Hand-over note after the visit to a colocation operator

They rent racks to customers whose servers and network switches have only one power cord. When a feed goes down for maintenance, those machines go down too. They want a 2U rack power distribution unit that takes two feeds, changes over by itself and switches every outlet over the network. They expect to buy 3,000 a year.

- **Feeds:** two separate 200 to 240 V, 50/60 Hz supplies on 32 A IEC 60309 sockets (2P+E, 6 h), up to 2.5 m away. It must pass the full 32 A from either.
- **Outlets:** sixteen C13 and two C19 at the rear, each switched on its own, with its state visible from behind. An overload may drop no more than half of them, and must be reset from the front.
- **Changeover:** the servers ride through 20 ms. The feeds must never be joined, and a withdrawn plug must be dead.
- **Rack:** EIA-310, M6 holes 465.1 mm apart and 76.2 mm high, body under 450 mm wide. The doors leave 440 mm, front to back, for the unit and all that is fixed to it.
- **Mass:** one person fits it, so 9 kg at most with its cords.
- **Front:** volts, amps and watts readable at 1 m. RJ45, USB-A, micro-USB and a DE-9 serial port. The network electronics fail or age first, so they must be replaceable from the front with a screwdriver while the loads run.
- **Surroundings:** 0 to 40 °C, equipment directly above and below, unstaffed sites. Nothing in it may need routine replacement. Finger-safe to IP20.
- **Handling:** people pull on cords. A supply cord must stand 100 N, and a load plug must stay in when its cord is tugged with 60 N.
- **Cost:** their price leaves us a factory cost of about €500.

## Design

**Changing over in 20 ms without a fan**

The load cases come straight from the brief: 32 A through the changeover, 16 A through each half of the outlets, 100 N on a supply cord, 60 N on a load cord, and 9 kg hanging from the rack's front posts.

The changeover decides the most, so I start there. Relays alone need 6 to 12 ms to let go and be proved open, then typically 15 ms to pull in. That is up to 27 ms, which is too slow. Triacs alone are fast enough, but at about 1.5 V each, with one in live and one in neutral, they lose 2 × 1.5 × 32 = 96 W all the time. That calls for a fan, and a fan needs replacing.

I combine them. Each pole of each feed runs through an isolating relay and then a bypass relay, with a fused triac across the bypass relay only. The boards are drawn without their relays, fuses, outlet lamps and other electronics; the supply boards are bare. The triacs catch the load, and the bypass relays take it over within about 30 ms. I estimate 6 ms for the gap and 12 ms at worst. The relays' mirror contacts interlock the two feeds in hardware. The isolating relays hold only while their own feed is alive, which makes a withdrawn plug dead.

The four 50 A triacs sit in pairs on two extruded aluminium sinks, one pair to a pole, so only one triac on a sink conducts at a time. A sink has 883 mm² of section over 50 mm, or 119 g, and stores about 107 J/K. If a bypass relay closes late, 48 W warms it by only 0.45 K a second, so there is time to react.

**Eighteen outlets in 2U**

One row can't work. Even with flanges touching, 16 × 27.4 + 2 × 37.6 = 514 mm, and the body is 444 mm wide. So there are two rows of nine, with the C13s upright at 32 mm pitch. Each row is one bank behind its own two-pole 20 A rocker breaker at the front, so an overload drops half.

Each bank has a relay board 326 × 68 mm. Laid one behind the other, the boards would add 68 mm to an overall depth of 400 mm and break the 440 mm limit. I stack them on 35 mm spacers instead. The outlets hang on normally closed contacts, so a dead coil supply leaves them on. Lamps on these boards show through optical fibres beside each outlet, which keeps wired lamps off the rear wall.

Neutral and earth run along each row in tinned copper bars, 6 × 1.2 mm, slotted over the outlets' tabs. At a slot (6 − 1.3) × 1.2 = 5.64 mm² is left, so 16 A makes 2.8 A/mm². Adjacent bars lie 3 mm apart. One bar shape, turned over, serves all four places.

**A light case that people pull on**

The case is a folded tray, a cover and a flat front panel. Making them all of 2 mm steel would add 0.235 m² × 0.8 mm + 0.188 m² × 1 mm, about 3 kg before openings, and would pass 9 kg. I use 1.2 mm galvanised steel for the tray and 1 mm steel for the cover and panel.

The tray's rear wall takes the pulls, so seven cover screws hold its top edge. For the upper supply cord this cuts the peak moment from 100 × 58 = 5,800 N·mm, as a free-standing wall, to about 100 × 58 × 23.6 / 81.6 = 1,700 N·mm. Bought glands grip the cords, and each earth core has a loop of slack so that it goes taut last.

Load cords are tied to a 2 mm steel bracket between the rows. If one foot takes all 60 N from a 9 mm cord tied on top, 19.5 mm above its screw, the section through the screw hole sees 1,170 / 10.33 = 113 MPa.

The ears are separate 1.5 mm pieces, so the unit doesn't hang from the panel. With 9 kg centred 160 mm back, each ear takes 7.1 N·m, or 93 N at each of two M6 screws 76.2 mm apart. Over the 9 mm to the ear's leg that bends the flange to about 51 MPa, against a yield of at least 140 MPa. One ear turned over serves both sides.

Natural draught and the case's skin do the cooling. The unit loses about 30 W. Carrying that off at a 15 K rise takes 30 / (1.2 × 1005 × 0.015) = 1.7 l/s. The front has 779 hexagonal holes 3 mm across flats, 61 cm² in all, so the air need move at only 0.3 m/s. More holes in the sides and rear let it out.

**Replacing the network electronics live**

If the network circuit were part of the controller, replacing it would mean a dead unit. It is a card instead, 56 mm wide, on a moulded faceplate with two screws. It slides in a sheet-metal cage and plugs into the controller behind. The guides leave 2.4 mm for the 1.6 mm board, and a funnel leads it in. The panel's opening passes the board through one low slot, so it enters one way up only.

**Making and assembling 3,000 a year**

The cost aim settles the sheet work. A die set for the tray, at an assumed €60,000, would put €20 on each unit in the first year, so the tray, cover, panel, cage and bracket are turret-punched, and all but the panel are folded. Webs between vent holes stay wider than the sheet is thick. The ears (6,000) and bars (12,000) are small and repeated, which justifies stamping dies. The faceplate and button caps are moulded, and the sinks are sawn from one extrusion. Outlets, breakers, glands, plugs, connectors and fasteners are bought to standard cut-outs.

Standoffs, nuts and studs are pressed into the tray first. Then come the floor's insulating film, the outlets, lenses and bars (lowest first), the glands and the terminal block. The transfer board goes in with its sinks fitted, then the supply boards. The lower outlet board is wired to its outlets before the upper one covers it. Next come the cage with the controller, the complete front panel, the cover, the bracket and the ears. The card goes in last.

**Check against the brief**

- **Feeds:** the plugs match and the 3.05 m cords reach 2.5 m. Carrying 32 A continuously is to be tested for temperature. The outlets and breakers are rated 250 V; the supply boards must still be designed for 200 to 240 V, 50/60 Hz.
- **Outlets:** met on paper, with sixteen C13 and two C19, a lens and room for a relay for each, and two banks reset from the front. The limit of half is missed if both banks run just under 20 A: together they overload the 32 A feed and can trip the site's own breaker, so the load has to be watched. Before release both breakers, which are still 20 A ones in the model, must become 16 A ones, as 2 × 16 = 32 A, with their trip curve checked against the site breaker's; a bank then carries 16 A, not nearly 20 A.
- **Changeover:** to be tested. The 12 ms worst case is an estimate that depends on relay data still to be confirmed. Sensing the lost feed comes on top and must fit in the other 8 ms. Triacs alone would be faster; I give that up to run without a fan. The interlock and the dead plug are also to be tested.
- **Rack:** met. The body is 447 mm wide over the ears' legs, and the slots take M6 at 465.1 × 76.2 mm.
- **Depth:** met, at 400 mm from the rocker's tip to the bracket, with 40 mm left for the cords to bend. The bracket costs 77 mm of the 400 mm.
- **Mass:** about 6.2 kg, or 7.5 kg if 650 g of cable for each cord is added. Met on paper; the relays and other electronics aren't drawn, so it is to be weighed with them.
- **Front:** the ports are there. The figures are 9.9 and 7.6 mm high, against the 5 mm that a 1:200 rule asks at 1 m, so this is met.
- **Live replacement:** the card comes straight out after two screws; the outlets staying on is to be tested. A fault on the controller or transfer board still means taking the whole unit out dead.
- **Surroundings:** there is no fan or filter to replace, but the capacitors and relays must be chosen to last at 40 + 18 = 58 °C. I estimate 12 K inside over the room standing free and 18 K between neighbours, to be tested at 40 °C.
- **IP20:** the vents are met at 3 mm, against a 12.5 mm probe. The open card bay is to be tried with the jointed finger.
- **Handling:** the bracket's foot bears its 113 MPa from a tug straight back, as DC01 yields at 140 MPa or more. A downward tug is missed: 61 mm out at the ties, it makes 60 × 61 / 10.33 = 354 MPa, so the arms and feet must be thicker or get folded edges. The grip of the glands and ties and the 100 N pull on the thin rear wall are to be tested.
- **Cost:** not costed, so the €500 stays open until parts and labour are priced. The dieless sheet work, the shared ear and bar, and the bought snap-in outlets serve it.

design.py (build123d, millimetres) builds the pieces and their assembly, and ends with product, the parts list, where each made piece names the folder of its shop programs. Its other words: bodies: what moves as one, the first standing still; joins: how the copies of a body hold; joints: a tree, each at 0 in the pose drawn; after: joints that move first; holds_by: the pair that keeps a setting, or hand, or load; stops: copies that meet at the end of a range; cables: drawn only; order: each copy with the way it comes from, and how far; show: about six seconds of the product at work; stands: false if it is held, hung or bolted down; mounted: what a wall, door or bench holds; comes_out: pulls right out; in_place: wound, tied or threaded where it sits; yearly: how many are made in a year; spec: the ratings, loads, sizes and flows of such a product; tools: tool points with their payload. Part 1 of 2:

FILE: design.py
"""2U switched rack PDU with automatic transfer: 230 V, 32 A, sixteen C13 and two C19 outlets."""
from math import cos, radians, sin

from build123d import *
from build123d.topology import SkipClean


# Case
WIDTH, HEIGHT = 444, 88
DEPTH = 317
MID = HEIGHT / 2
T, R = 1, 1  # sheet, inner bend radius
TRAY_T = 1.2  # its rear wall takes the pull of the plugs
PANEL_H, WALL_H = 86, 87
SETBACK = 4  # bends stop this far from a corner
SEAM = 0.3  # gap at the rear corners
LIP_W, FLOOR_LIP, COVER_LIP = 414, 11, 9.5
FLANGE_W, FLANGE_Z = 13, (3.2, 85)  # front flanges of the side walls
SCREW_X, SCREW_DZ = 215.5, 37.6
LOW_Z, TOP_Z = MID - SCREW_DZ, MID + SCREW_DZ
PANEL_SCREWS = [(x, z) for x in (-SCREW_X, 0, SCREW_X) for z in (LOW_Z, TOP_Z)]
SIDE_SCREWS_Y = (88, 186, 284)
SINK_M3, SINK_M4 = (5.9, 4.5), (8, 6.2)  # countersinks: mouth, hole
M3_CLEAR, M4_CLEAR, COLLAR_H, STANDOFF_D, CLINCH_D = 3.4, 4.3, 1.1, 4.2, 5.4

# Cover: its lips drop between the walls, its corners lie on them, and the rear corners stand out to lift it by
COVER_PLAY, SIDE_LIP, REAR_LIP_W, RELIEF, REST_Y = 0.25, (16, 300), 404, 3, (5, DEPTH + 5)
ROOT_X, ROOT_Y = WIDTH / 2 - 6, DEPTH - 6  # ends of the reliefs
FRONT_REST = [(WIDTH / 2, REST_Y[0]), (WIDTH / 2, SIDE_LIP[0] - RELIEF), (ROOT_X, SIDE_LIP[0] - RELIEF)]
REAR_REST = [(ROOT_X, SIDE_LIP[1] + RELIEF), (WIDTH / 2, SIDE_LIP[1] + RELIEF), (WIDTH / 2, REST_Y[1]),
             (REAR_LIP_W / 2 + RELIEF, REST_Y[1]), (REAR_LIP_W / 2 + RELIEF, ROOT_Y)]

# Honeycomb vents: x of the first hole, way of the columns, columns
VENT_AF, VENT_PITCH, VENT_ROWS, VENT_Z = 3, 4.08, 19, 44.8
VENT_RISE = VENT_PITCH * sin(radians(60))
FRONT_VENTS = [(-32.8, -1, 18), (32.8, 1, 23)]
REAR_VENT, SIDE_VENTS, TRAY_VENT_AF = (130, 1, 13), [(98, 1, 20), (196, 1, 20)], 2.8

# Rack ears, EIA-310 2U: 482.6 overall, M6 screws 465.1 apart
RACK_W, EAR_T, EAR_H, EAR_LEG, EAR_CORNER = 482.6, 1.5, 87, 70, 1.5
SLOT_X = 234.3
EAR_SLOTS = {(10.4, 7.4): (-38.1, -6.35, 6.35, 38.1), (7.2, 5.2): (-30.2, -14.2, 14.2, 30.2)}
EAR_SCREWS = [(y, dz) for y in (22, 58) for dz in (-25, 25)]

# Breakers
BREAKER_X, BREAKER_Z, BREAKER_SCREW = (-181.2, -136.6), 40.2, 21.3
BEZEL, BREAKER_CUT = (18.4, 32.4), (19, 33)
POLE_W, BREAKER_H, BREAKER_D, BREAKER_TAB_Z, BREAKER_TAB_L = 19, 50.8, 38, 18, 9
ROCKER_W, ROCKER_H, ROCKER_Y, ROCKER_BACK, ROCKER_SWING = 14.6, 27.4, 0.5, 4, 20

# Display; places are from the overlay's middle
DISPLAY_Z, OVERLAY, OVERLAY_T, OVERLAY_R = 45.5, (48, 64), 0.25, 0.5
BIG_DIGITS, BIG_BODY, BIG_WINDOW = [(-17.6 + 13.9 * i, 15.7) for i in range(3)], (10, 13, 7), (9, 12.4)
SMALL_DIGITS, SMALL_BODY, SMALL_WINDOW = [(-7.2 + 7.6 * i, -17.5) for i in range(2)], (7.5, 12.7, 6.1), (6.5, 9.3)
BIG_FIGURE, SMALL_FIGURE = 9.9, 7.6
DOTS = [(x + 6.95, z + dz) for dz in (-4.8, 4.8) for x, z in BIG_DIGITS[:2]]
LAMPS, LAMP_D = [(x, 1.9) for x in (-19.9, -13.4, -0.5, 6, 12.5)], 1.8
BUTTONS, CAP_D, BUTTON_HOLE, BUTTON_STROKE = [(19.6, 0.4), (19.6, -13.7)], 5.4, 6.4, 0.3
DISPLAY_CUTS = [(BIG_DIGITS[1], (38.6, 13.8)), ((-3.4, -17.5), (16, 10.8))]  # in the steel
LAMP_HOLE, LAMP_H = 2.5, 7.5
DISPLAY_BOARD, DISPLAY_GAP, DISPLAY_HEADER = (52, 65), 8, (0, -27.5)
DISPLAY_HOLES = [(x, z) for x in (-20, 20) for z in (-27.5, 27.5)]
SWITCH_H, PLUNGER_D, PLUNGER_TOP, CAP_H, CAP_WALL = 3.5, 3.5, 8.5, 4.5, 1
CAP_FLANGE = (7.6, 1.5)  # behind the panel

# Network card; places are from the faceplate's middle
CARD_X, CARD_Z, PLATE, PLATE_T, PLATE_BAND = 168.5, 61.2, (67, 33.5), 2.5, 2.5
LUGS, LUG_D = [(-37.8, -9.7), (37.8, 9.7)], 10.6
CARD_TOP, PORT_REACH = -7.3, 2  # the board's upper face; the sockets stand over its edge
RJ45_X, RJ45_BODY, RJ45_L, SHIELD_T = -8.7, (16, 13.5), 21.3, 0.25
JACK_LAMPS = [(x, 2.3) for x in (-5.2, 5.2)]
SPRING_OUT, SPRING_W, SPRINGS_Z = 1.1, 2, (4.5, 9.5)  # the shield's side springs
USB_X, USB_BODY, USB_RIM = 19.5, (5.8, 13.2), 7.1
MICRO_X, MICRO_BODY, MICRO_RIM = 7.5, (7.5, 2.5), 8.1
WINDOWS = {RJ45_X: (18.6, 14.3), USB_X: (7.6, 14), MICRO_X: (8.6, 3.5)}
RESET_X, STATUS_X, PINHOLE_Z = -9.4, 18.8, -9.7
PCB_T, PCB_HOLE = 1.6, 3.2
RJ45_Y, USB_Y, MICRO_Y = 10.9, 13.2, 2.55  # middles of their pins
CARD_W, CARD_L, TONGUE = 56, 73.5, (20.6, 9)
FINGERS, FINGER_PITCH = 8, 2.54
CARD_HOLES, LEDGE, LEDGE_HOLE = [(-22, 11), (MICRO_X, 11)], (6, 15, 2), 2.7
CARD_MID = CARD_Z + CARD_TOP - PCB_T / 2
BAY = [((CARD_X, CARD_Z), (52, 28)), ((CARD_X, CARD_MID), (58, 9))]  # only its low slot passes the board: one way up

# Card cage and controller
CAGE_W, CAGE_Y, CAGE_H, CAGE_BACK = 57, (4, 85), 72, 90  # inside width, walls, their top, face of the tabs
GUIDE_L, GUIDE_GAP, GUIDE_H, GUIDE_Y = 53, 2.4, 3, 49.5
RAMP_L, RAMP_ANGLE, THROAT, THROAT_Y = 14, 15, 2.2, 20  # the funnel ahead of the guides is as high as the bay's slot
RAMP_Y = THROAT_Y - RAMP_L / 2 * cos(radians(RAMP_ANGLE))
RAMP_DZ = (THROAT + T) / 2 + RAMP_L / 2 * sin(radians(RAMP_ANGLE))
CAGE_TAB, CAGE_SCREWS = (14, 12), [(x, y) for x in (-18, 18) for y in (25, 70)]
CONTROL_BOARD, CONTROL_Z, SOCKET = (88, 70), 41, (26, 9, 15)
CONTROL_HOLES = [(x, y) for x in (-37, 37) for y in (-25, 25)]
CONTROL_PORTS = {"transfer": (36, 0), "display": (25, 7), "bank 1": (-36, 10), "bank 2": (-36, -10),
                 "source A": (20, -30), "source B": (1, -30), "config": (-17, -30)}

# Configuration port, DE-9 with 4-40 posts
DSUB_X, DSUB_Z, POST_DX, DSUB_CUT, DSUB_R = 172, 36.1, 12.5, (19.6, 11.6), 3.5
DSUB_NOSE, DSUB_BACK, DSUB_WALL, POST_D = 6, 5, 0.6, 2.85

# Rear wall
ROWS_Z, OUTLET_PITCH, C19_X = (60, 22), 32, -174  # bank 1, bank 2
C13_X = [-134 + OUTLET_PITCH * i for i in range(8)]
OUTLETS_X = [C19_X, *C13_X]
C13_CUT, C19_CUT, OUTLET_D = (24.8, 32.5), (35, 27), 21
OUTLET_PLAY, OUTLET_GRIP, BARB = 0.4, 1.5, 0.8  # the coated wall is 1.32 thick
LENSES_X, LENS_D, LENS_L = [C19_X - 22, *[x - OUTLET_PITCH / 2 for x in C13_X]], 2.2, 6
LENSES_Z = [z + 5 for z in ROWS_Z]  # their fibres pass over the earth bars
TAB, TAB_L, TAB_DZ = (4.8, 0.8), 8, 9  # live above, earth in the middle, neutral below
RECEPTACLE, RECEPTACLE_Y = (7.5, 4.5, 20), DEPTH - OUTLET_D - 1
BAR_X, BAR_W, BAR_T, BAR_R, BAR_SLOT, BAR_Y = (-188, 118), 6, 1.2, 1, (5.6, 1.3), DEPTH - OUTLET_D - 3
BAR_DROP = (BAR_SLOT[1] - TAB[1]) / 2  # a bar lies on its tabs
EYE_W = 10  # takes the lead's screw; it points up on an earth bar, down on a neutral bar
EYE_AT = (BAR_X[1] - EYE_W / 2, (EYE_W - BAR_W) / 2)
GLAND_X, GLANDS_Z, GLAND_D, CORD_D = 197, (58, 24), 20, 11
REAR_SCREWS_X = [*[-190 + 62 * i for i in range(6)], 190]  # they hold the wall against the pull of plugs and cords
EARTH_SCREW = (-208, 68)
PLUG_R, PLUG_L, PLUGS_AT = 32, 120, [(-30, 520), (-30, 445)]

# Cord bracket, between the rows: each load cord is tied to it
BRACKET_X, BRACKET_Y, BRACKET_Z, BRACKET_T = (-220, 127), (372, 394), 42, 2
ARM_W, FOOT_H, BRACKET_FLANGE, BRACKET_HOLE = 20, 22, 9, 4.5
BRACKET_SCREWS = [(BRACKET_X[0] + ARM_W / 2, 27), (BRACKET_X[1] - ARM_W / 2, 27)]
CORD_SLOT, CORD_SLOTS = (3, 6), [(x + dx, 379) for x in OUTLETS_X for dx in (-6, 6)]

# On the floor
FLOOR_GAP = 12  # underside of the boards
BLOCK_AT, BLOCK_STUD, BLOCK_WAYS, BLOCK_D, BLOCK_WIRE_Z = (172, 222), 31, (-18, -6, 6, 18), 26, 9
LINER_X, LINER_Y, LINER_T, LINER_R, LINER_HOLE = (-217, 122), (14, 300), 0.5, 3, 6
BRIDGE, BRIDGES = (16, 4, 2.8), [(128, 55), (128, 150), (128, 205), (172, 178), (-207, 140)]  # for the harness ties
LINER_WINDOW = (10, 22)  # round the last bridge
TIE_R, TIE_T, TIE_W = 6, 1, 3.6
TIE_Z = BRIDGE[2] + (TIE_R ** 2 - BRIDGE[1] ** 2 / 4) ** 0.5

# Earthing: each stud with the angles of its ring lugs
EARTH_STUDS = {(158, 298): [0], (158, 280): [0], (144, 258): [115, 155, 195, 235]}  # cord A; cord B; both banks, cover and panel
PANEL_STUD, COVER_STUD, WELD_FLANGE = (130.5, 20), (170, 250), 0.8
WASHER_T, RING_T, RING_L = 0.6, 0.8, 18
TERMINAL, TERMINAL_PITCH, TERMINAL_HOLE = (10, 10, 6.5), 4.43, 1.85  # screw terminals on the boards, nine pins each

# Supply boards
SUPPLY_BOARD, SUPPLIES_AT = (106, 58), [(-100, 21), (12, 21)]
SUPPLY_HOLES = [(x, y) for x in (5, 101) for y in (5, 53)]
SUPPLY_IN, SUPPLY_OUT = [(7, 32.75), (7, 25.25)], (88, 50)

# Transfer board: live on the left, neutral on the right, each with source A left and source B right of its output
TRANSFER_BOARD, TRANSFER_T, TRANSFER_AT = (310, 120), 2, (-198, 85)
TRANSFER_HOLES, TRANSFER_HEADER = [(x, y) for x in (6, 155, 304) for y in (6, 112)], (283, 8)
POLES, FEED_DX, TERMINAL_Y, TRIAC_Y = (77, 233), 66.5, 48, 88
FEEDS_AT, OUTS_AT = [(x + dx, TERMINAL_Y) for x in POLES for dx in (-FEED_DX, FEED_DX)], [(x, TERMINAL_Y) for x in POLES]
HOLDERS_AT, LOOM_Z = [(298, 78), (150, 78)], 38  # the mains loom runs high over the board, the signal cables on the floor
TRIAC_REACH, TRIAC_HOLE_Z, TRIAC_TAB, TRIAC_LEGS = 5.5, 21.5, 1.5, (-5.45, 0, 5.45)
SINK_H, SINK_BASE, SINK_D, FIN_T, FIN_PITCH, FINS = 50, 5, 25, 2, 10, 10
SINK_TAPS, SINK_FEET, FOOT_DEPTH = (-20, 20), [(-35, 3), (35, 3)], 8
SINKS_AT = [(x, TRIAC_Y + TRIAC_REACH) for x in POLES]
FEET_HOLES = [(x + dx, y + dy) for x, y in SINKS_AT for dx, dy in SINK_FEET]

# Outlet boards
BANK_BOARD, BANK_AT, SPACER_H = (326, 68), (-214, 212), 35
BANK_HOLES = [(32 + 3 * OUTLET_PITCH * i, y) for i in range(4) for y in (5, 63)]
RELAYS_X = [48 + OUTLET_PITCH * i for i in range(9)]
JUMPERS_AT, BANK_LAMPS = [(x + 14, 38.5) for x in RELAYS_X], [(x - 14, 17) for x in RELAYS_X]
LAMP_TIP = (0, 6.6, 10)  # each lamp is bent over to look at the rear wall
BANK_FEED, CT_AT, CT_Z, BANK_HEADER = (16, 52), (16, 20), 13, (298, 7)
BANKS_Z = (FLOOR_GAP + PCB_T + SPACER_H, FLOOR_GAP)

STANDOFFS = [(x + dx, y + dy) for (x, y), holes in [(TRANSFER_AT, TRANSFER_HOLES), (BANK_AT, BANK_HOLES),
             *[(at, SUPPLY_HOLES) for at in SUPPLIES_AT]] for dx, dy in holes]
BLOCK_STUDS = [(BLOCK_AT[0] + dx, BLOCK_AT[1]) for dx in (-BLOCK_STUD, BLOCK_STUD)]

ON = (Align.CENTER, Align.CENTER, Align.MIN)
UNDER = (Align.CENTER, Align.CENTER, Align.MAX)
FOOT = (Align.CENTER, Align.MIN, Align.MAX)
SIDES = (-1, 1)


def front(x=0, y=0, z=0):
    """A place whose z axis looks at the aisle, y axis up."""
    return Pos(x, y, z) * Rot(90, 0, 0)


def rear(x=0, y=DEPTH, z=0):
    return Pos(x, y, z) * Rot(0, 0, 180) * Rot(90, 0, 0)


def side(s, x, y, z):
    """A place whose z axis looks out of the left (-1) or right (1) side."""
    return Pos(s * x, y, z) * Rot(0, s * 90, 0)


def below(x, y, z=0):
    return Pos(x, y, z) * Rot(180, 0, 0)


def mirrored(right):
    """A whole outline from its right half, which runs toward +y."""
    return right + [(-x, y) for x, y in right[::-1]]


def vent_holes(x0, way, columns):
    return [(x0 + way * VENT_PITCH * (i - j % 2 / 2), VENT_Z + VENT_RISE * (j - VENT_ROWS // 2))
            for j in range(VENT_ROWS) for i in range(columns)]


def bent(plane, points, span, t=T, r=R):
    """Sheet folded along a mid-line, over a span along the plane's normal."""
    with BuildPart() as part:
        with BuildSketch(plane.offset(span[0])):
            with BuildLine():
                FilletPolyline(*points, radius=r + t / 2)
            trace(line_width=t)
        extrude(amount=span[1] - span[0], dir=plane.z_dir)
    return part.part


def tapped(part, places, t=T):
    """Extruded collars, tapped M3, behind the places."""
    with BuildPart() as done:
        add(part)
        with Locations(*places):
            Cylinder((3 + t) / 2, t + COLLAR_H, align=UNDER)
            Cylinder(3 / 2, t + COLLAR_H, align=UNDER, mode=Mode.SUBTRACT)
    return done.part


def vented(part, fields, af=VENT_AF):
    """Fields are pairs of a wall's place and a vent."""
    with BuildPart() as punch:
        with BuildSketch():
            RegularPolygon(af / 2, 6, major_radius=False, rotation=90)
        extrude(amount=2 * T, both=True)
    with SkipClean():
        return part.cut(*[place * Pos(*at) * punch.part.solid() for place, vent in fields for at in vent_holes(*vent)])


def countersink(mouth, hole, t=T):
    with BuildPart() as tool:
        Cylinder(hole / 2, t, align=UNDER)
        Cone(hole / 2, mouth / 2, (mouth - hole) / 2, align=UNDER)
    return tool.part


# ---------------------------------------------------------------- made pieces

def make_base_tray():
    t = TRAY_T
    x, m, back = (WIDTH - t) / 2, t / 2, DEPTH - t / 2
    with BuildPart() as tray:
        add(bent(Plane.XZ, [(-x, WALL_H), (-x, m), (x, m), (x, WALL_H)], (SETBACK - DEPTH, -SETBACK), t))
        add(bent(Plane.YZ, [(MID, m), (back, m), (back, WALL_H)], (SETBACK - WIDTH / 2, WIDTH / 2 - SETBACK), t))
        add(bent(Plane.YZ, [(MID, m), (T + m, m), (T + m, FLOOR_LIP)], (-LIP_W / 2, LIP_W / 2), t))
        with Locations((0, back, SETBACK)):
            Box(WIDTH, t, WALL_H - SETBACK, align=ON)
        for s in SIDES:
            add(bent(Plane.XY, [(s * x, MID), (s * x, T + m), (s * (WIDTH / 2 - FLANGE_W), T + m)], FLANGE_Z, t))
            with Locations((s * x, DEPTH - t - SEAM - SETBACK, SETBACK)):
                Box(t, 2 * SETBACK, WALL_H - SETBACK, align=ON)
        with BuildSketch(Plane.XZ.offset(-DEPTH)):
            for z in ROWS_Z:
                with Locations(*[(x, z) for x in C13_X]):
                    Rectangle(*C13_CUT)
                with Locations((C19_X, z)):
                    Rectangle(*C19_CUT)
            with Locations(*[(x, z) for z in LENSES_Z for x in LENSES_X]):
                Circle(LENS_D / 2)
            with Locations(*[(GLAND_X, z) for z in GLANDS_Z]):
                Circle(GLAND_D / 2 + 0.25)
        extrude(amount=t, mode=Mode.SUBTRACT)
        for z, mode in ((t, Mode.ADD), (0, Mode.SUBTRACT)):
            with BuildSketch(*[Plane((x, y, z), x_dir=(0, 1, 0), z_dir=(1, 0, 0)) for x, y in BRIDGES]):
                Trapezoid(BRIDGE[0], BRIDGE[2], 45, align=(Align.CENTER, Align.MIN))
            extrude(amount=BRIDGE[1] / 2, both=True, mode=mode)
        for d, places in ((STANDOFF_D, STANDOFFS), (4, BLOCK_STUDS), (5, EARTH_STUDS)):
            with Locations(*places):
                Cylinder(d / 2, t, align=ON, mode=Mode.SUBTRACT)
        with Locations(*CLINCH_PLACES):
            Cylinder(CLINCH_D / 2, t, align=UNDER, mode=Mode.SUBTRACT)
        with Locations(*COVER_SCREW_PLACES, *CAGE_SCREW_PLACES):
            add(countersink(*SINK_M3, t), mode=Mode.SUBTRACT)
    part = tapped(tray.part, [front(x, T, z) for x, z in PANEL_SCREWS if (x, z) != (0, TOP_Z)], t)
    walls = [(Pos(s * WIDTH / 2, 0) * Rot(0, 0, 90) * front(), vent) for s in SIDES for vent in SIDE_VENTS]
    return vented(part, [(front(0, DEPTH, 0), REAR_VENT), *walls], TRAY_VENT_AF)


def make_top_cover():
    inset, top, low = TRAY_T + COVER_PLAY, HEIGHT - T / 2, HEIGHT - COVER_LIP
    x, nose, back = WIDTH / 2 - inset - T / 2, COVER_PLAY + 1.5 * T, DEPTH - inset - T / 2
    with BuildPart() as cover:
        with BuildSketch(Plane.XY.offset(HEIGHT - T)):
            Polygon(*mirrored(FRONT_REST + REAR_REST), align=None)
        extrude(amount=T)
        add(bent(Plane.XZ, [(-x, low), (-x, top), (x, top), (x, low)], (-SIDE_LIP[1], -SIDE_LIP[0])))
        add(bent(Plane.YZ, [(MID, top), (back, top), (back, low)], (-REAR_LIP_W / 2, REAR_LIP_W / 2)))
        add(bent(Plane.YZ, [(MID, top), (nose, top), (nose, low)], (-LIP_W / 2, LIP_W / 2)))
    return tapped(cover.part, [front(0, T + COVER_PLAY, TOP_Z), *[p * Pos(0, 0, -inset) for p in COVER_SCREW_PLACES]])


def make_front_panel():
    """Drawn flat: x across, y up, the face at z = 0."""
    with BuildPart() as panel:
        with BuildSketch():
            with Locations((0, MID)):
                Rectangle(WIDTH, PANEL_H)
            with Locations(*[(x, BREAKER_Z) for x in BREAKER_X]):
                Rectangle(*BREAKER_CUT, mode=Mode.SUBTRACT)
                with Locations((0, -BREAKER_SCREW), (0, BREAKER_SCREW)):
                    Circle(M3_CLEAR / 2, mode=Mode.SUBTRACT)
            with Locations((0, DISPLAY_Z)):
                for at, size in DISPLAY_CUTS:
                    with Locations(at):
                        Rectangle(*size, mode=Mode.SUBTRACT)
                for d, places in ((LAMP_HOLE, LAMPS), (BUTTON_HOLE, BUTTONS), (STANDOFF_D, DISPLAY_HOLES)):
                    with Locations(*places):
                        Circle(d / 2, mode=Mode.SUBTRACT)
            for at, size in BAY:
                with Locations(at):
                    Rectangle(*size, mode=Mode.SUBTRACT)
            with Locations((DSUB_X, DSUB_Z)):
                RectangleRounded(*DSUB_CUT, DSUB_R, mode=Mode.SUBTRACT)
                with Locations((-POST_DX, 0), (POST_DX, 0)):
                    Circle(M3_CLEAR / 2, mode=Mode.SUBTRACT)
        extrude(amount=-T)
        with Locations(*PANEL_SCREWS):
            add(countersink(*SINK_M3), mode=Mode.SUBTRACT)
    return vented(tapped(panel.part, [(CARD_X + x, CARD_Z + z) for x, z in LUGS]), [(Pos(), vent) for vent in FRONT_VENTS])


def make_rack_ear():
    """The right ear, about the case's middle; turned over it is the left one."""
    x, m = (WIDTH + EAR_T) / 2, EAR_T / 2
    with BuildPart() as ear:
        add(bent(Plane.XY, [(x, EAR_LEG), (x, m), (RACK_W / 2, m)], (-EAR_H / 2, EAR_H / 2), EAR_T, EAR_T))
        fillet(ear.edges().filter_by(Axis.Y).group_by(Axis.X)[-1] + ear.edges().filter_by(Axis.X).group_by(Axis.Y)[-1], EAR_CORNER)
        with BuildSketch(Plane.XZ):
            for size, heights in EAR_SLOTS.items():
                with Locations(*[(SLOT_X, z) for z in heights]):
                    SlotOverall(*size)
        extrude(amount=-EAR_T, mode=Mode.SUBTRACT)
        with Locations(*[side(1, WIDTH / 2 + EAR_T, y, dz) for y, dz in EAR_SCREWS]):
            add(countersink(*SINK_M4, EAR_T), mode=Mode.SUBTRACT)
    return ear.part

def make_cord_bracket():
    t, (x0, x1), (y0, y1) = BRACKET_T, BRACKET_X, BRACKET_Y
    top, foot, flange = BRACKET_Z - t / 2, DEPTH + t / 2, y1 - t / 2
    with BuildPart() as bracket:
        add(bent(Plane.YZ, [(y0, top), (flange, top), (flange, BRACKET_Z - BRACKET_FLANGE)], BRACKET_X, t, t))
        for x in (x0, x1 - ARM_W):
            add(bent(Plane.YZ, [(foot, BRACKET_Z - FOOT_H), (foot, top), (y0, top)], (x, x + ARM_W), t, t))
        with Locations(*[(x, y, top) for x, y in CORD_SLOTS]):
            Box(*CORD_SLOT, t, mode=Mode.SUBTRACT)
        with Locations(*[rear(x, DEPTH, z) for x, z in BRACKET_SCREWS]):
            Cylinder(BRACKET_HOLE / 2, t, align=ON, mode=Mode.SUBTRACT)
    return bracket.part


def make_card_cage():
    x, floor, back = (CAGE_W + T) / 2, TRAY_T + T / 2, CAGE_BACK - T / 2
    with BuildPart() as cage:
        add(bent(Plane.XZ, [(-x, CAGE_H), (-x, floor), (x, floor), (x, CAGE_H)], (-CAGE_Y[1], -CAGE_Y[0])))
        for hx, hz in CONTROL_HOLES:
            s, z = hx / abs(hx), CONTROL_Z + hz
            add(bent(Plane.XY, [(s * x, CAGE_Y[1]), (s * x, back), (s * (CAGE_W / 2 + CAGE_TAB[0]), back)],
                     (z - CAGE_TAB[1] / 2, z + CAGE_TAB[1] / 2)))
        for s in SIDES:  # two lanced lips guide each edge of the card, and two sloping ones lead it in
            for up in SIDES:
                for length, y, dz, slope in ((GUIDE_L, GUIDE_Y, (GUIDE_GAP + T) / 2, 0), (RAMP_L, RAMP_Y, RAMP_DZ, RAMP_ANGLE)):
                    with Locations(Pos(s * x, y, CARD_MID + up * dz) * Rot(-up * slope, 0, 0)):
                        with Locations((0, 0, up * (GUIDE_H + T / 2) / 2)):
                            Box(T, length, GUIDE_H + T / 2, mode=Mode.SUBTRACT)
                        with Locations((-s * GUIDE_H / 2, 0, 0)):
                            Box(GUIDE_H + T, length, T)
    tabs = [rear(hx, CAGE_BACK, CONTROL_Z + hz) for hx, hz in CONTROL_HOLES]
    return tapped(cage.part, [*tabs, *[below(x, y, TRAY_T) for x, y in CAGE_SCREWS]])


def make_card_faceplate():
    """Its back lies on z = 0; the two ledges behind it carry the board."""
    w, h = PLATE
    with BuildPart() as plate:
        with BuildSketch():
            RectangleRounded(w, h, 3)
        extrude(amount=PLATE_T, taper=2)
        with BuildSketch(Plane.YZ):  # bevelled bands along the top and bottom
            for s in SIDES:
                Polygon((s * h / 2, PLATE_T / 2), (s * h / 2, PLATE_T), (s * (h / 2 - PLATE_BAND), PLATE_T), align=None)
        extrude(amount=w, both=True, dir=(1, 0, 0), mode=Mode.SUBTRACT)
        with BuildSketch():
            for x, y in LUGS:
                SlotCenterPoint((x * 0.85, y), (x, y), LUG_D)
        extrude(amount=PLATE_T, taper=2)
        with BuildSketch():
            for (x, size), body in zip(WINDOWS.items(), (RJ45_BODY, USB_BODY, MICRO_BODY)):
                with Locations((x, CARD_TOP + body[1] / 2)):
                    RectangleRounded(*size, 1.2 if x == MICRO_X else 0.4)
            with Locations((RESET_X, PINHOLE_Z)):
                Circle(0.6)
            with Locations((STATUS_X, PINHOLE_Z)):
                SlotOverall(2.6, 1.2)
        extrude(amount=PLATE_T, mode=Mode.SUBTRACT)
        with Locations(*[(x, y, PLATE_T) for x, y in LUGS]):
            add(countersink(SINK_M3[0], M3_CLEAR, PLATE_T), mode=Mode.SUBTRACT)
        with BuildSketch():
            with Locations(*[(x, CARD_TOP - PCB_T - LEDGE[2] / 2) for x, _ in CARD_HOLES]):
                Rectangle(LEDGE[0], LEDGE[2])
        extrude(amount=-LEDGE[1], taper=0.5)
        with Locations(*[Pos(x, CARD_TOP, -y) * Rot(90, 0, 0) for x, y in CARD_HOLES]):
            Cylinder(LEDGE_HOLE / 2, PCB_T + LEDGE[2], align=ON, mode=Mode.SUBTRACT)
    return plate.part


def make_overlay():  # its clear windows are cut through
    with BuildPart() as overlay:
        with BuildSketch():
            RectangleRounded(*OVERLAY, OVERLAY_R)
            for size, places in ((BIG_WINDOW, BIG_DIGITS), (SMALL_WINDOW, SMALL_DIGITS)):
                with Locations(*places):
                    Rectangle(*size, mode=Mode.SUBTRACT)
            for d, places in ((LAMP_D, DOTS + LAMPS), (BUTTON_HOLE, BUTTONS)):
                with Locations(*places):
                    Circle(d / 2, mode=Mode.SUBTRACT)
        extrude(amount=OVERLAY_T)
    return overlay.part


def make_button_cap():
    with BuildPart() as cap:
        with BuildSketch():
            Circle(CAP_D / 2 + 0.05)
        extrude(amount=CAP_H, taper=1)
        fillet(cap.edges().sort_by(Axis.Z)[-1], 0.7)
        with BuildSketch():
            Circle(CAP_FLANGE[0] / 2)
        extrude(amount=CAP_FLANGE[1], taper=1)
        fillet(cap.edges().group_by(Axis.Z)[2].filter_by(GeomType.CIRCLE).sort_by(SortBy.RADIUS)[0], 0.4)
        Cylinder(PLUNGER_D / 2 - 0.03, CAP_H - CAP_WALL, align=ON, mode=Mode.SUBTRACT)
    return cap.part


def sink_outline():
    """A flat base with tapered fins behind it."""
    xs = [FIN_PITCH * (i - (FINS - 1) / 2) for i in range(FINS)]
    fins = [p for x in xs for p in ((x - FIN_T * 0.65, SINK_BASE), (x - FIN_T * 0.4, SINK_D), (x + FIN_T * 0.4, SINK_D), (x + FIN_T * 0.65, SINK_BASE))]
    return [(fins[0][0], 0), (fins[-1][0], 0), *fins[::-1]]


def make_heat_sink():
    with BuildPart() as sink:
        with BuildSketch():
            Polygon(*sink_outline(), align=None)
        extrude(amount=SINK_H)
        with Locations(*[front(x, 0, TRIAC_HOLE_Z) for x in SINK_TAPS]):
            Hole(1.5, SINK_BASE)
        with Locations(*SINK_FEET):
            Cylinder(1.5, FOOT_DEPTH, align=ON, mode=Mode.SUBTRACT)
            Cylinder(1.25, FOOT_DEPTH + 1.5, align=ON, mode=Mode.SUBTRACT)
    return sink.part


def bar_outline():
    (x0, x1), half = BAR_X, BAR_W / 2
    return [(x0, -half), (x1, -half), (x1, EYE_W - half), (x1 - EYE_W, EYE_W - half), (x1 - EYE_W, half), (x0, half)]


def make_busbar():
    with BuildPart() as bar:
        with BuildSketch() as blank:
            Polygon(*bar_outline(), align=None)
            fillet(blank.vertices(), BAR_R)
            with Locations(*[(x, 0) for x in OUTLETS_X]):
                Rectangle(*BAR_SLOT, mode=Mode.SUBTRACT)
            with Locations(EYE_AT):
                Circle(M4_CLEAR / 2, mode=Mode.SUBTRACT)
        extrude(amount=BAR_T)
    return bar.part


def make_liner():
    with BuildPart() as liner:
        with BuildSketch():
            with Locations((sum(LINER_X) / 2, sum(LINER_Y) / 2)):
                RectangleRounded(LINER_X[1] - LINER_X[0], LINER_Y[1] - LINER_Y[0], LINER_R)
            with Locations(*STANDOFFS):
                Circle(LINER_HOLE / 2, mode=Mode.SUBTRACT)
            with Locations(BRIDGES[-1]):
                SlotOverall(*LINER_WINDOW[::-1], rotation=90, mode=Mode.SUBTRACT)
        extrude(amount=LINER_T)
    return liner.part


def corners(size, centred=False):
    w, h = size
    x, y = (-w / 2, -h / 2) if centred else (0, 0)
    return [(x, y), (x + w, y), (x + w, y + h), (x, y + h)]


def card_outline():
    return mirrored([(CARD_W / 2, 0), (CARD_W / 2, CARD_L - 2), (CARD_W / 2 - 2, CARD_L), (TONGUE[0] / 2 + 1, CARD_L),
                     (TONGUE[0] / 2, CARD_L + 1), (TONGUE[0] / 2, CARD_L + TONGUE[1])])


def bare_board(outline, holes, t=PCB_T):
    """Holes are listed by their diameter."""
    with BuildPart() as board:
        with BuildSketch():
            Polygon(*outline, align=None)
            for d, places in holes.items():
                with Locations(*places):
                    Circle(d / 2, mode=Mode.SUBTRACT)
        extrude(amount=t)
    return board.part


def terminal_pins(places):
    return [(x + i * TERMINAL_PITCH, y + j * TERMINAL_PITCH) for x, y in places for i in (-1, 0, 1) for j in (-1, 0, 1)]


def make_transfer_board():
    legs = [(x + tap + dx, TRIAC_Y) for x in POLES for tap in SINK_TAPS for dx in TRIAC_LEGS]
    holes = {PCB_HOLE: TRANSFER_HOLES + FEET_HOLES + HOLDERS_AT, 1.5: legs, TERMINAL_HOLE: terminal_pins(FEEDS_AT + OUTS_AT)}
    return bare_board(corners(TRANSFER_BOARD), holes, TRANSFER_T)


def make_supply_board():
    return bare_board(corners(SUPPLY_BOARD), {PCB_HOLE: SUPPLY_HOLES})


def make_outlet_board():
    return bare_board(corners(BANK_BOARD), {PCB_HOLE: BANK_HOLES, 2.8: JUMPERS_AT, TERMINAL_HOLE: terminal_pins([BANK_FEED])})


def make_controller_board():
    return bare_board(corners(CONTROL_BOARD, True), {PCB_HOLE: CONTROL_HOLES})


def make_display_board():
    return bare_board(corners(DISPLAY_BOARD, True), {PCB_HOLE: DISPLAY_HOLES})


def make_network_board():
    pegs, shield = [[(RJ45_X + s * dx, RJ45_Y + dy) for s in SIDES] for dx, dy in ((5.7, -2), (7.75, 1.05))]
    legs = [(USB_X + s * 2.7, USB_Y + dy) for s in SIDES for dy in (-3.5, 3.5)]
    return bare_board(card_outline(), {LEDGE_HOLE: CARD_HOLES, 3.25: pegs, 1.6: shield, 1.5: legs})


# ---------------------------------------------------------------- bought pieces

def cross_recess(span, deep):
    with BuildPart() as tool:
        for turn in (0, 90):
            with BuildSketch(Plane.XZ.rotated((0, 0, turn))):
                Polygon((-span / 2, 0), (-span / 8, -deep), (span / 8, -deep), (span / 2, 0), align=None)
            extrude(amount=span / 9, both=True)
    return tool.part


def make_flat_screw(d, length, mouth, hole):
    """Undercut countersunk head for thin sheet."""
    rim, deep = 0.2, (mouth - hole) / 2 + 0.15
    with BuildPart() as screw:
        with BuildSketch(Plane.XZ):
            Polygon((0, 0), (0, -length), (d / 2, -length), (d / 2, -deep), (mouth / 2 - deep, -deep),
                    (mouth / 2 - rim, -rim), (mouth / 2 - rim, 0), align=None)
        revolve(axis=Axis.Z)
        add(cross_recess(d * 1.1, d / 2), mode=Mode.SUBTRACT)
    return screw.part


def make_pan_screw(d, length):
    head, high = {2.5: (5, 2.1), 3: (5.6, 2.4), 4: (8, 3.1)}[d]
    with BuildPart() as screw:
        Cylinder(head / 2, high, align=ON)
        fillet(screw.edges().sort_by(Axis.Z)[-1], high / 2)
        Cylinder(d / 2, length, align=UNDER)
        with Locations((0, 0, high)):
            add(cross_recess(d, d / 2), mode=Mode.SUBTRACT)
    return screw.part


def make_ring(outer, bore, high):  # washers without their teeth, clinch standoffs and studs without their heads
    with BuildPart() as ring:
        Cylinder(outer / 2, high, align=ON)
        if bore:
            Hole(bore / 2)
    return ring.part


def make_nut(af, bore, high):
    with BuildPart() as nut:
        with BuildSketch():
            RegularPolygon(af / 2, 6, major_radius=False)
            Circle(bore / 2, mode=Mode.SUBTRACT)
        extrude(amount=high)
    return nut.part


def make_post(af, d, high, stud, bore_depth):
    """Hexagon post with a stud below and a tapped bore above."""
    with BuildPart() as post:
        with BuildSketch():
            RegularPolygon(af / 2, 6, major_radius=False)
        extrude(amount=high)
        Cylinder(d / 2, stud, align=UNDER)
        with Locations((0, 0, high)):
            Cylinder(d / 2, bore_depth, align=UNDER, mode=Mode.SUBTRACT)
    return post.part


def make_clinch_nut():
    with BuildPart() as nut:
        Cylinder(7.9 / 2, 2, align=ON)
        Cylinder(CLINCH_D / 2, 0.9, align=UNDER)
        Hole(2)
    return nut.part


def make_weld_stud():
    """ISO 13918 PT, M5 x 10."""
    with BuildPart() as stud:
        Cylinder(6.5 / 2, WELD_FLANGE, align=ON)
        Cylinder(5 / 2, 10, align=ON)
    return stud.part


def make_ring_lug(outer, bore):
    with BuildPart() as lug:
        Cylinder(outer / 2, RING_T, align=ON)
        Box(RING_L - 7, 4, RING_T, align=(Align.MIN, Align.CENTER, Align.MIN))
        with Locations(Pos(RING_L - 8, 0, 2.2) * Rot(0, 90, 0)):
            Cylinder(2.2, 8, align=ON)
        Hole(bore / 2)
    return lug.part


def make_power_terminal():
    """Its top lies on z = 0; drawn without its solder pins"""
    with BuildPart() as terminal:
        Box(*TERMINAL, align=UNDER)
        Hole(2)
    return terminal.part


def make_receptacle():
    with BuildPart() as receptacle:
        with BuildSketch():
            RectangleRounded(*RECEPTACLE[:2], 1.5)
        extrude(amount=RECEPTACLE[2])
        Box(TAB[0], TAB[1] - 0.08, TAB_L, align=ON, mode=Mode.SUBTRACT)
    return receptacle.part


def make_lens():
    with BuildPart() as lens:
        Cylinder(1.6, 1.2, align=ON)
        fillet(lens.edges().sort_by(Axis.Z)[-1], 0.8)
        Cylinder(LENS_D / 2 - 0.1, LENS_L, align=UNDER)
        with Locations((0, 0, -OUTLET_GRIP)):  # the barb of its split shank, drawn whole
            Cone(LENS_D / 2 - 0.1, LENS_D / 2 + 0.3, 2, align=UNDER)
    return lens.part


def make_cable_tie():
    with BuildPart() as tie:
        Cylinder(TIE_R + TIE_T, TIE_W)
        with Locations((0, TIE_R + 2)):
            Box(5, 4, 5.5)
        Hole(TIE_R)
    return tie.part


def make_loom_holder():
    """A ring on a post that snaps into the board; drawn shut and with its split barb whole"""
    with BuildPart() as holder:
        Cylinder(2.5, LOOM_Z - TIE_R, align=ON)
        Cylinder(1.5, TRANSFER_T, align=UNDER)
        with Locations((0, 0, -TRANSFER_T)):
            Cone(1.2, 2, 2.5, align=UNDER)
        with Locations(side(1, 0, 0, LOOM_Z)):
            Cylinder(TIE_R + 1.5, 6)
            Cylinder(TIE_R, 6, mode=Mode.SUBTRACT)
    return holder.part


def make_breaker():
    """The panel's face lies at z = 0; the rocker sits on the left pole."""
    with BuildPart() as breaker:
        with Locations((POLE_W / 2, 0, -T)):
            Box(2 * POLE_W, BREAKER_H, BREAKER_D, align=UNDER)
        with Locations((0, 0, -T)):
            Box(*BEZEL, T + 1.8, align=ON)
        chamfer(breaker.edges().group_by(Axis.Z)[-1], 0.5)
        with Locations(*[(x, y, -T - BREAKER_D) for x in (0, POLE_W) for y in (-BREAKER_TAB_Z, BREAKER_TAB_Z)]):
            Box(6.3, 0.8, BREAKER_TAB_L, align=UNDER)
        with Locations((0, 0, -ROCKER_Y - ROCKER_BACK)):
            Box(ROCKER_W + 0.5, ROCKER_H + 0.8, 10, align=ON, mode=Mode.SUBTRACT)
        with Locations(Pos(0, 0, -ROCKER_Y) * Rot(0, 90, 0)):
            Cylinder(1.1, ROCKER_W + 2.5, mode=Mode.SUBTRACT)
        with Locations((0, -BREAKER_SCREW, -T), (0, BREAKER_SCREW, -T)):
            Cylinder(1.5, 7, align=UNDER, mode=Mode.SUBTRACT)
    return breaker.part


def make_rocker():
    """Drawn at mid swing about its pivot; its two back faces are the stops."""
    a = radians(ROCKER_SWING / 2)
    back = [(u * cos(a) + ROCKER_BACK * sin(a), u * sin(a) - ROCKER_BACK * cos(a)) for u in (2, ROCKER_H / 2 - 0.8)]
    half = [*back, (ROCKER_H / 2 - 0.1, 4.6), (1, 3)]
    with BuildPart() as rocker:
        with BuildSketch(Plane.YZ):
            Polygon(*half, *[(-u, v) for u, v in half[::-1]], align=None)
        extrude(amount=ROCKER_W / 2, both=True)
        Cylinder(1, ROCKER_W + 2, rotation=(0, 90, 0))
    return rocker.part


def make_segments(body, figure):
    """The light guide of a seven-segment digit."""
    w, h, bar = body[0] * 0.48, figure / 2, body[0] * 0.11
    lean, deep = 10, 2
    with BuildPart() as guide:
        with Locations((0, 0, body[2] - deep)):
            Box(body[0] - 1, body[1] - 1, 1, align=UNDER)
        with BuildSketch(Plane.XY.offset(body[2])):
            with Locations(*[(y * sin(radians(lean)), y) for y in (-h, 0, h)]):
                SlotOverall(w - bar * 0.6, bar)
            with Locations(*[(x + y * sin(radians(lean)), y) for x in (-w / 2, w / 2) for y in (-h / 2, h / 2)]):
                SlotOverall(h - bar * 0.8, bar, rotation=90 - lean)
        extrude(amount=-deep)
    return guide.part


def make_digit(body, figure):
    with BuildPart() as digit:
        Box(*body, align=ON)
        add(make_segments(body, figure), mode=Mode.SUBTRACT)
    return digit.part


def make_lamp():
    with BuildPart() as lamp:
        Box(2.4, 4, 4, align=ON)
        Cylinder(LAMP_D / 2, LAMP_H, align=ON)
    return lamp.part


def make_tact_switch():
    with BuildPart() as switch:
        Box(6, 6, SWITCH_H, align=ON)
        with Locations((0, 0, 1)):
            Cylinder(PLUNGER_D / 2 + 0.05, SWITCH_H, align=ON, mode=Mode.SUBTRACT)
        with Locations((0, 0, 1)):
            Cylinder(2.4, 1 + BUTTON_STROKE, align=ON, mode=Mode.SUBTRACT)
    return switch.part


def make_plunger():
    with BuildPart() as plunger:
        with Locations((0, 0, 1 + BUTTON_STROKE)):
            Cylinder(2.3, 1, align=ON)
            Cylinder(PLUNGER_D / 2, PLUNGER_TOP - 1 - BUTTON_STROKE, align=ON)
    return plunger.part


def make_rj45_jack():
    """IEC 60603-7, latch down; mouth at z = 0, underside at y = 0."""
    catch = 2.4
    with BuildPart() as jack:
        with Locations((0, 0, -SHIELD_T)):
            Box(RJ45_BODY[0] - 2 * SHIELD_T, RJ45_BODY[1] - SHIELD_T, RJ45_L - 2 * SHIELD_T, align=FOOT)
        for y, start, size in ((4.6, 0, (11.9, 6.8, 8.9)), (3, 0, (6.3, 1.6, catch)), (0.6, 0, (4.06, 2.4, catch)), (0.6, catch, (6.3, 10.8, 8.7))):
            with Locations((0, y, -start)):
                Box(*size, align=FOOT, mode=Mode.SUBTRACT)
        with Locations(*JACK_LAMPS):
            add(make_jack_lamp(), mode=Mode.SUBTRACT)
    return jack.part


def make_rj45_shield():
    with BuildPart() as shield:
        Box(*RJ45_BODY, RJ45_L, align=FOOT)
        offset(amount=-SHIELD_T, openings=shield.faces().sort_by(Axis.Y)[0], kind=Kind.INTERSECTION)
        Box(13.6, 12, SHIELD_T, align=FOOT, mode=Mode.SUBTRACT)
        for s in SIDES:
            leaf = [(s * (RJ45_BODY[0] / 2 + out - SHIELD_T / 2), z) for out, z in ((0, -0.4), (SPRING_OUT, -3), (SPRING_OUT / 2, -5))]
            for y in SPRINGS_Z:
                add(bent(Plane.XZ, leaf, (-y - SPRING_W / 2, SPRING_W / 2 - y), SHIELD_T, 0.5))
    return shield.part


def make_jack_lamp():
    with BuildPart() as lamp:
        Box(3, 2, 2, align=UNDER)
    return lamp.part

def make_usb_socket(body, rim, mouth, tongue, shift, length, deep):
    with BuildPart() as socket:
        with BuildSketch():
            RectangleRounded(*body, 0.6)
        extrude(amount=-length)
        with BuildSketch():  # the flared lips of its mouth
            RectangleRounded(rim, body[1] - 1, 0.6)
        extrude(amount=-0.6)
        with BuildSketch():
            RectangleRounded(*mouth, 0.3)
            with Locations(shift):
                Rectangle(*tongue, mode=Mode.SUBTRACT)
        extrude(amount=-deep, mode=Mode.SUBTRACT)
    return socket.part


def make_card_socket():
    high, deep = SOCKET[2], 8
    with BuildPart() as socket:
        Box(*SOCKET, align=ON)
        with BuildSketch(Plane.XY.offset(high)):
            Rectangle(TONGUE[0] + 2.8, PCB_T + 2.8)
        extrude(amount=-1.2, taper=45, mode=Mode.SUBTRACT)
        with Locations((0, 0, high)):
            Box(TONGUE[0] + 0.4, PCB_T + 0.4, deep, align=UNDER, mode=Mode.SUBTRACT)
    return socket.part


def dsub_face(inset=0):
    with BuildSketch() as face:
        Trapezoid(16.9, 7.9, 80, rotation=180)
        fillet(face.vertices(), 2.4)
        if inset:
            offset(amount=-inset)
    return face.sketch


def make_dsub_shell():
    """DE-9 socket; its flange bears on z = 0."""
    outer, inner = dsub_face(), dsub_face(DSUB_WALL)
    with BuildPart() as shell:
        with BuildSketch():
            RectangleRounded(30.8, 12.5, 1)
        extrude(amount=-1)
        extrude(outer, amount=DSUB_NOSE)
        extrude(outer, amount=-DSUB_BACK)
        extrude(inner, amount=DSUB_NOSE, both=True, mode=Mode.SUBTRACT)
        with Locations((-POST_DX, 0), (POST_DX, 0)):
            Cylinder(2.4, 4, align=UNDER)
            Cylinder(POST_D / 2, 4, align=UNDER, mode=Mode.SUBTRACT)
    return shell.part


def make_dsub_insert():
    """Nine sockets in front, solder cups behind."""
    face = dsub_face(DSUB_WALL)
    with BuildPart() as insert:
        extrude(face, amount=DSUB_NOSE)
        extrude(face, amount=-DSUB_BACK)
        with Locations(*[(2.77 * (i - (n - 1) / 2), y) for n, y in ((5, 1.42), (4, -1.42)) for i in range(n)]):
            Cylinder(0.7, DSUB_BACK + 3, align=UNDER)
            Cylinder(0.6, DSUB_NOSE, align=ON, mode=Mode.SUBTRACT)
    return insert.part


def make_outlet(cut, boss, bevel, slots, turn):
    """IEC 60320 snap-in outlet; its flange bears on z = 0."""
    w, h = cut[0] - OUTLET_PLAY, cut[1] - OUTLET_PLAY
    with BuildPart() as outlet:
        Box(w, h, OUTLET_D, align=UNDER)
        with BuildSketch():
            RectangleRounded(w + 3, h + 3, 1.5)
        extrude(amount=2)
        with BuildSketch(Plane.YZ):  # catches above and below
            for s in SIDES:
                Polygon((s * h / 2, -OUTLET_GRIP), (s * (h / 2 + BARB), -OUTLET_GRIP), (s * h / 2, -OUTLET_GRIP - 5), align=None)
        extrude(amount=w / 2 - 2, both=True, dir=(1, 0, 0))
        with Locations(*[(0, y, -OUTLET_D) for y in (-TAB_DZ, 0, TAB_DZ)]):
            Box(*TAB, TAB_L, align=UNDER)
        with BuildSketch(mode=Mode.PRIVATE) as nose:
            Rectangle(*boss)
            if bevel:
                chamfer(nose.vertices().group_by(Axis.Y)[-1], bevel)
            else:
                fillet(nose.vertices(), 3.5)
        with BuildSketch(Plane.XY.offset(2).rotated((0, 0, turn))):
            add(offset(nose.sketch, 2.6, mode=Mode.PRIVATE))
            add(nose.sketch, mode=Mode.SUBTRACT)
            with Locations(*slots[1]):
                Rectangle(*slots[0])
        extrude(amount=-18, mode=Mode.SUBTRACT)
    return outlet.part


def make_gland():
    with BuildPart() as gland:
        with Locations((0, 0, 5)):
            Cylinder(11.5, 20, align=ON)
        fillet(gland.edges().sort_by(Axis.Z)[-1], 5)
        with BuildSketch(Plane.XY, Plane.XY.offset(9)):
            RegularPolygon(12, 6, major_radius=False)
        extrude(amount=6)
        Cylinder(GLAND_D / 2, 10, align=UNDER)
        Hole(CORD_D / 2)
    return gland.part


def make_plug():
    """IEC 60309, 32 A, 2P+E, 6 h: pins 6 and earth 8 on a circle of 25."""
    shroud = 46
    with BuildPart() as plug:
        with BuildSketch(Plane.XZ):
            Polygon((0, 0), (24.5, 0), (24.5, shroud), (28.6, shroud), (28.6, 0), (PLUG_R, 0), (PLUG_R, -25), (29, -30), (27, -75),
                    (18, -92), (18, -112), (15, -PLUG_L), (CORD_D / 2, -PLUG_L), (CORD_D / 2, -90), (0, -90), align=None)
        revolve(axis=Axis.Z)
        with Locations((0, -29, 0)):
            Box(5, 4, shroud - 6, align=ON)
        for d, angle, length in ((8, -90, 44), (6, 30, 41), (6, 150, 41)):
            with PolarLocations(12.5, 1, angle):
                Cylinder(d / 2, length, align=ON)
    return plug.part


def make_terminal_block():
    with BuildPart() as block:
        Box(2 * BLOCK_STUD + 12, BLOCK_D, 5, align=ON)
        Box(2 * BLOCK_STUD - 12, BLOCK_D, 22, align=ON)
        with Locations((-BLOCK_STUD, 0), (BLOCK_STUD, 0)):
            Hole(2.25)
        with Locations(*[(x, y, 22) for x in BLOCK_WAYS for y in (-6, 6)]):
            Hole(3, 6)
        with Locations(*[front(x, s * BLOCK_D / 2, BLOCK_WIRE_Z) for x in BLOCK_WAYS for s in SIDES]):
            Hole(2.6, 6)
    return block.part


def make_triac():
    """TOP3 case; its tab lies on y = 0, the board's face on z = 0."""
    flat = (Align.CENTER, Align.MAX, Align.MIN)
    with BuildPart() as triac:
        with Locations((0, 0, 5)):
            Box(15.3, 4.6, 12.5, align=flat)
            Box(15.3, TRIAC_TAB, 20.5, align=flat)
        for x in TRIAC_LEGS:
            add(bent(Plane.YZ, [(-TRIAC_REACH, -TRANSFER_T - 1), (-TRIAC_REACH, 2), (-3, 4), (-3, 6)], (x - 0.6, x + 0.6), 0.6, 0.5))
        with Locations(front(0, 0, TRIAC_HOLE_Z)):
            Hole(1.8)
    return triac.part


def make_current_transformer():
    with BuildPart() as ring:
        Box(24, 11, CT_Z, align=ON)
        with Locations(front(0, 0, CT_Z)):
            Cylinder(12, 11)
            Hole(4.75)
    return ring.part


# ---------------------------------------------------------------- places

COVER_SCREW_PLACES = [*[side(s, WIDTH / 2, y, TOP_Z) for s in SIDES for y in SIDE_SCREWS_Y], *[rear(x, DEPTH, TOP_Z) for x in REAR_SCREWS_X]]
CAGE_SCREW_PLACES = [below(CARD_X + x, y) for x, y in CAGE_SCREWS]
DISPLAY = front(0, DISPLAY_GAP, DISPLAY_Z)  # the display board's front face
FACEPLATE = front(CARD_X, 0, CARD_Z)
CARD = Pos(CARD_X, 0, CARD_Z + CARD_TOP)  # upper faces of the other boards
TRANSFER = Pos(*TRANSFER_AT, FLOOR_GAP + TRANSFER_T)
SUPPLIES = [Pos(*at, FLOOR_GAP + PCB_T) for at in SUPPLIES_AT]
BANKS = [Pos(*BANK_AT, z + PCB_T) for z in BANKS_Z]
CONTROL = rear(CARD_X, CAGE_BACK + PCB_T, CONTROL_Z)
BREAKERS = [front(x, 0, BREAKER_Z) for x in BREAKER_X]
SINKS = [TRANSFER * Pos(*at) for at in SINKS_AT]
CLINCH_PLACES = [*[side(s, WIDTH / 2, y, MID + dz) for s in SIDES for y, dz in EAR_SCREWS], *[rear(x, DEPTH, z) for x, z in (*BRACKET_SCREWS, EARTH_SCREW)]]
WELD_STUDS = [rear(PANEL_STUD[0], T, PANEL_STUD[1]), below(*COVER_STUD, HEIGHT - T)]
EARTH_POINTS = [*[(Pos(*at, TRAY_T), angles) for at, angles in EARTH_STUDS.items()],
                *[(p * Pos(0, 0, WELD_FLANGE), [a]) for p, a in zip(WELD_STUDS, (90, 180))]]
RINGS = [p * Pos(0, 0, WASHER_T + RING_T * i) * Rot(0, 0, a) for p, angles in EARTH_POINTS for i, a in enumerate(angles)]
BARS = [Pos(0, BAR_Y - BAR_T / 2, z - dz - BAR_DROP) * Rot(a, 0, 0) for z in ROWS_Z for dz, a in ((0, 90), (TAB_DZ, -90))]  # middles of the bars
EYES = [front(*(p * Pos(*EYE_AT)).position) * Pos(0, 0, BAR_T / 2) for p in BARS]
TERMINALS = [*[(TRANSFER * Pos(*at, TERMINAL[2]), [75, 105]) for at in FEEDS_AT + OUTS_AT], *[(p * Pos(*BANK_FEED, TERMINAL[2]), [-90]) for p in BANKS]]
LUG_POINTS = TERMINALS + [(p, [0]) for p in EYES]
POWER_LUGS = [[p * Pos(0, 0, RING_T * i) * Rot(0, 0, a) for i, a in enumerate(angles)] for p, angles in LUG_POINTS]
LUG_TOPS = [p * Pos(0, 0, RING_T * len(angles)) for p, angles in LUG_POINTS]
TIES = [front(x, y, TIE_Z) for x, y in BRIDGES]
LOOMS = [TRANSFER * Pos(*at, LOOM_Z) * Rot(0, 0, 90) * front() for at in HOLDERS_AT]
BARE = Pos(0, 0, -PCB_T)

if __name__ == "__main__":
    flat3, flat4, pan3 = make_flat_screw(3, 4, *SINK_M3), make_flat_screw(4, 6, *SINK_M4), make_pan_screw(3, 6)
    ear, bar, cap, sink, triac = make_rack_ear(), make_busbar(), make_button_cap(), make_heat_sink(), make_triac()
    c13 = make_outlet(C13_CUT, (23, 15.8), 4.5, ((2.3, 4.4), [(-7, -2), (7, -2), (0, 2)]), 90)
    c19 = make_outlet(C19_CUT, (28, 20), 0, ((6.4, 2.3), [(-6.5, -4), (6.5, -4), (0, 4)]), 0)
    pan4, washer4, lug4, lens, receptacle = make_pan_screw(4, 6), make_ring(8, M4_CLEAR, WASHER_T), make_ring_lug(8, M4_CLEAR), make_lens(), make_receptacle()
    ports = FACEPLATE * Pos(0, CARD_TOP, PORT_REACH)
    assembly = Compound(children=[
        Pos() * make_base_tray(),  # Base tray-1
        Pos() * make_top_cover(),  # Top cover-1
        front() * make_front_panel(),  # Front panel-1
        *[Pos(0, 0, MID) * Rot(0, a, 0) * ear for a in (0, 180)],  # Rack ear
        *[front(x, 0, z) * flat3 for x, z in PANEL_SCREWS],  # Panel screw
        *[p * flat3 for p in COVER_SCREW_PLACES],  # Cover screw
        *[side(s, WIDTH / 2 + EAR_T, y, MID + dz) * flat4 for s in SIDES for y, dz in EAR_SCREWS],  # Ear screw
        *[p * below(0, 0, -TRAY_T) * make_clinch_nut() for p in CLINCH_PLACES],  # Clinch nut
        *[p * make_breaker() for p in BREAKERS],  # Breaker
        *[p * Pos(0, 0, -ROCKER_Y) * Rot(-ROCKER_SWING / 2, 0, 0) * make_rocker() for p in BREAKERS],  # Rocker
        *[p * Pos(0, s * BREAKER_SCREW) * pan3 for p in BREAKERS for s in SIDES],  # Breaker screw
        front(0, 0, DISPLAY_Z) * make_overlay(),  # Overlay-1
        *[rear(x, 0, DISPLAY_Z + z) * make_ring(STANDOFF_D, 3, DISPLAY_GAP) for x, z in DISPLAY_HOLES],  # Display standoff
        DISPLAY * BARE * make_display_board(),  # Display board-1
        *[DISPLAY * below(x, z, -PCB_T) * pan3 for x, z in DISPLAY_HOLES],  # Display screw
        *[DISPLAY * Pos(*at) * make_digit(BIG_BODY, BIG_FIGURE) for at in BIG_DIGITS],  # Large digit
        *[DISPLAY * Pos(*at) * make_digit(SMALL_BODY, SMALL_FIGURE) for at in SMALL_DIGITS],  # Small digit
        *[DISPLAY * Pos(*at) * make_segments(BIG_BODY, BIG_FIGURE) for at in BIG_DIGITS],  # Large segments
        *[DISPLAY * Pos(*at) * make_segments(SMALL_BODY, SMALL_FIGURE) for at in SMALL_DIGITS],  # Small segments
        *[DISPLAY * Pos(*at) * make_lamp() for at in DOTS + LAMPS],  # Lamp
        *[DISPLAY * Pos(*at) * make_tact_switch() for at in BUTTONS],  # Tact switch
        *[DISPLAY * Pos(*at) * make_plunger() for at in BUTTONS],  # Plunger
        *[DISPLAY * Pos(*at, PLUNGER_TOP + CAP_WALL - CAP_H) * cap for at in BUTTONS],  # Button cap
        front(DSUB_X, T, DSUB_Z) * make_dsub_shell(),  # D-sub socket-1
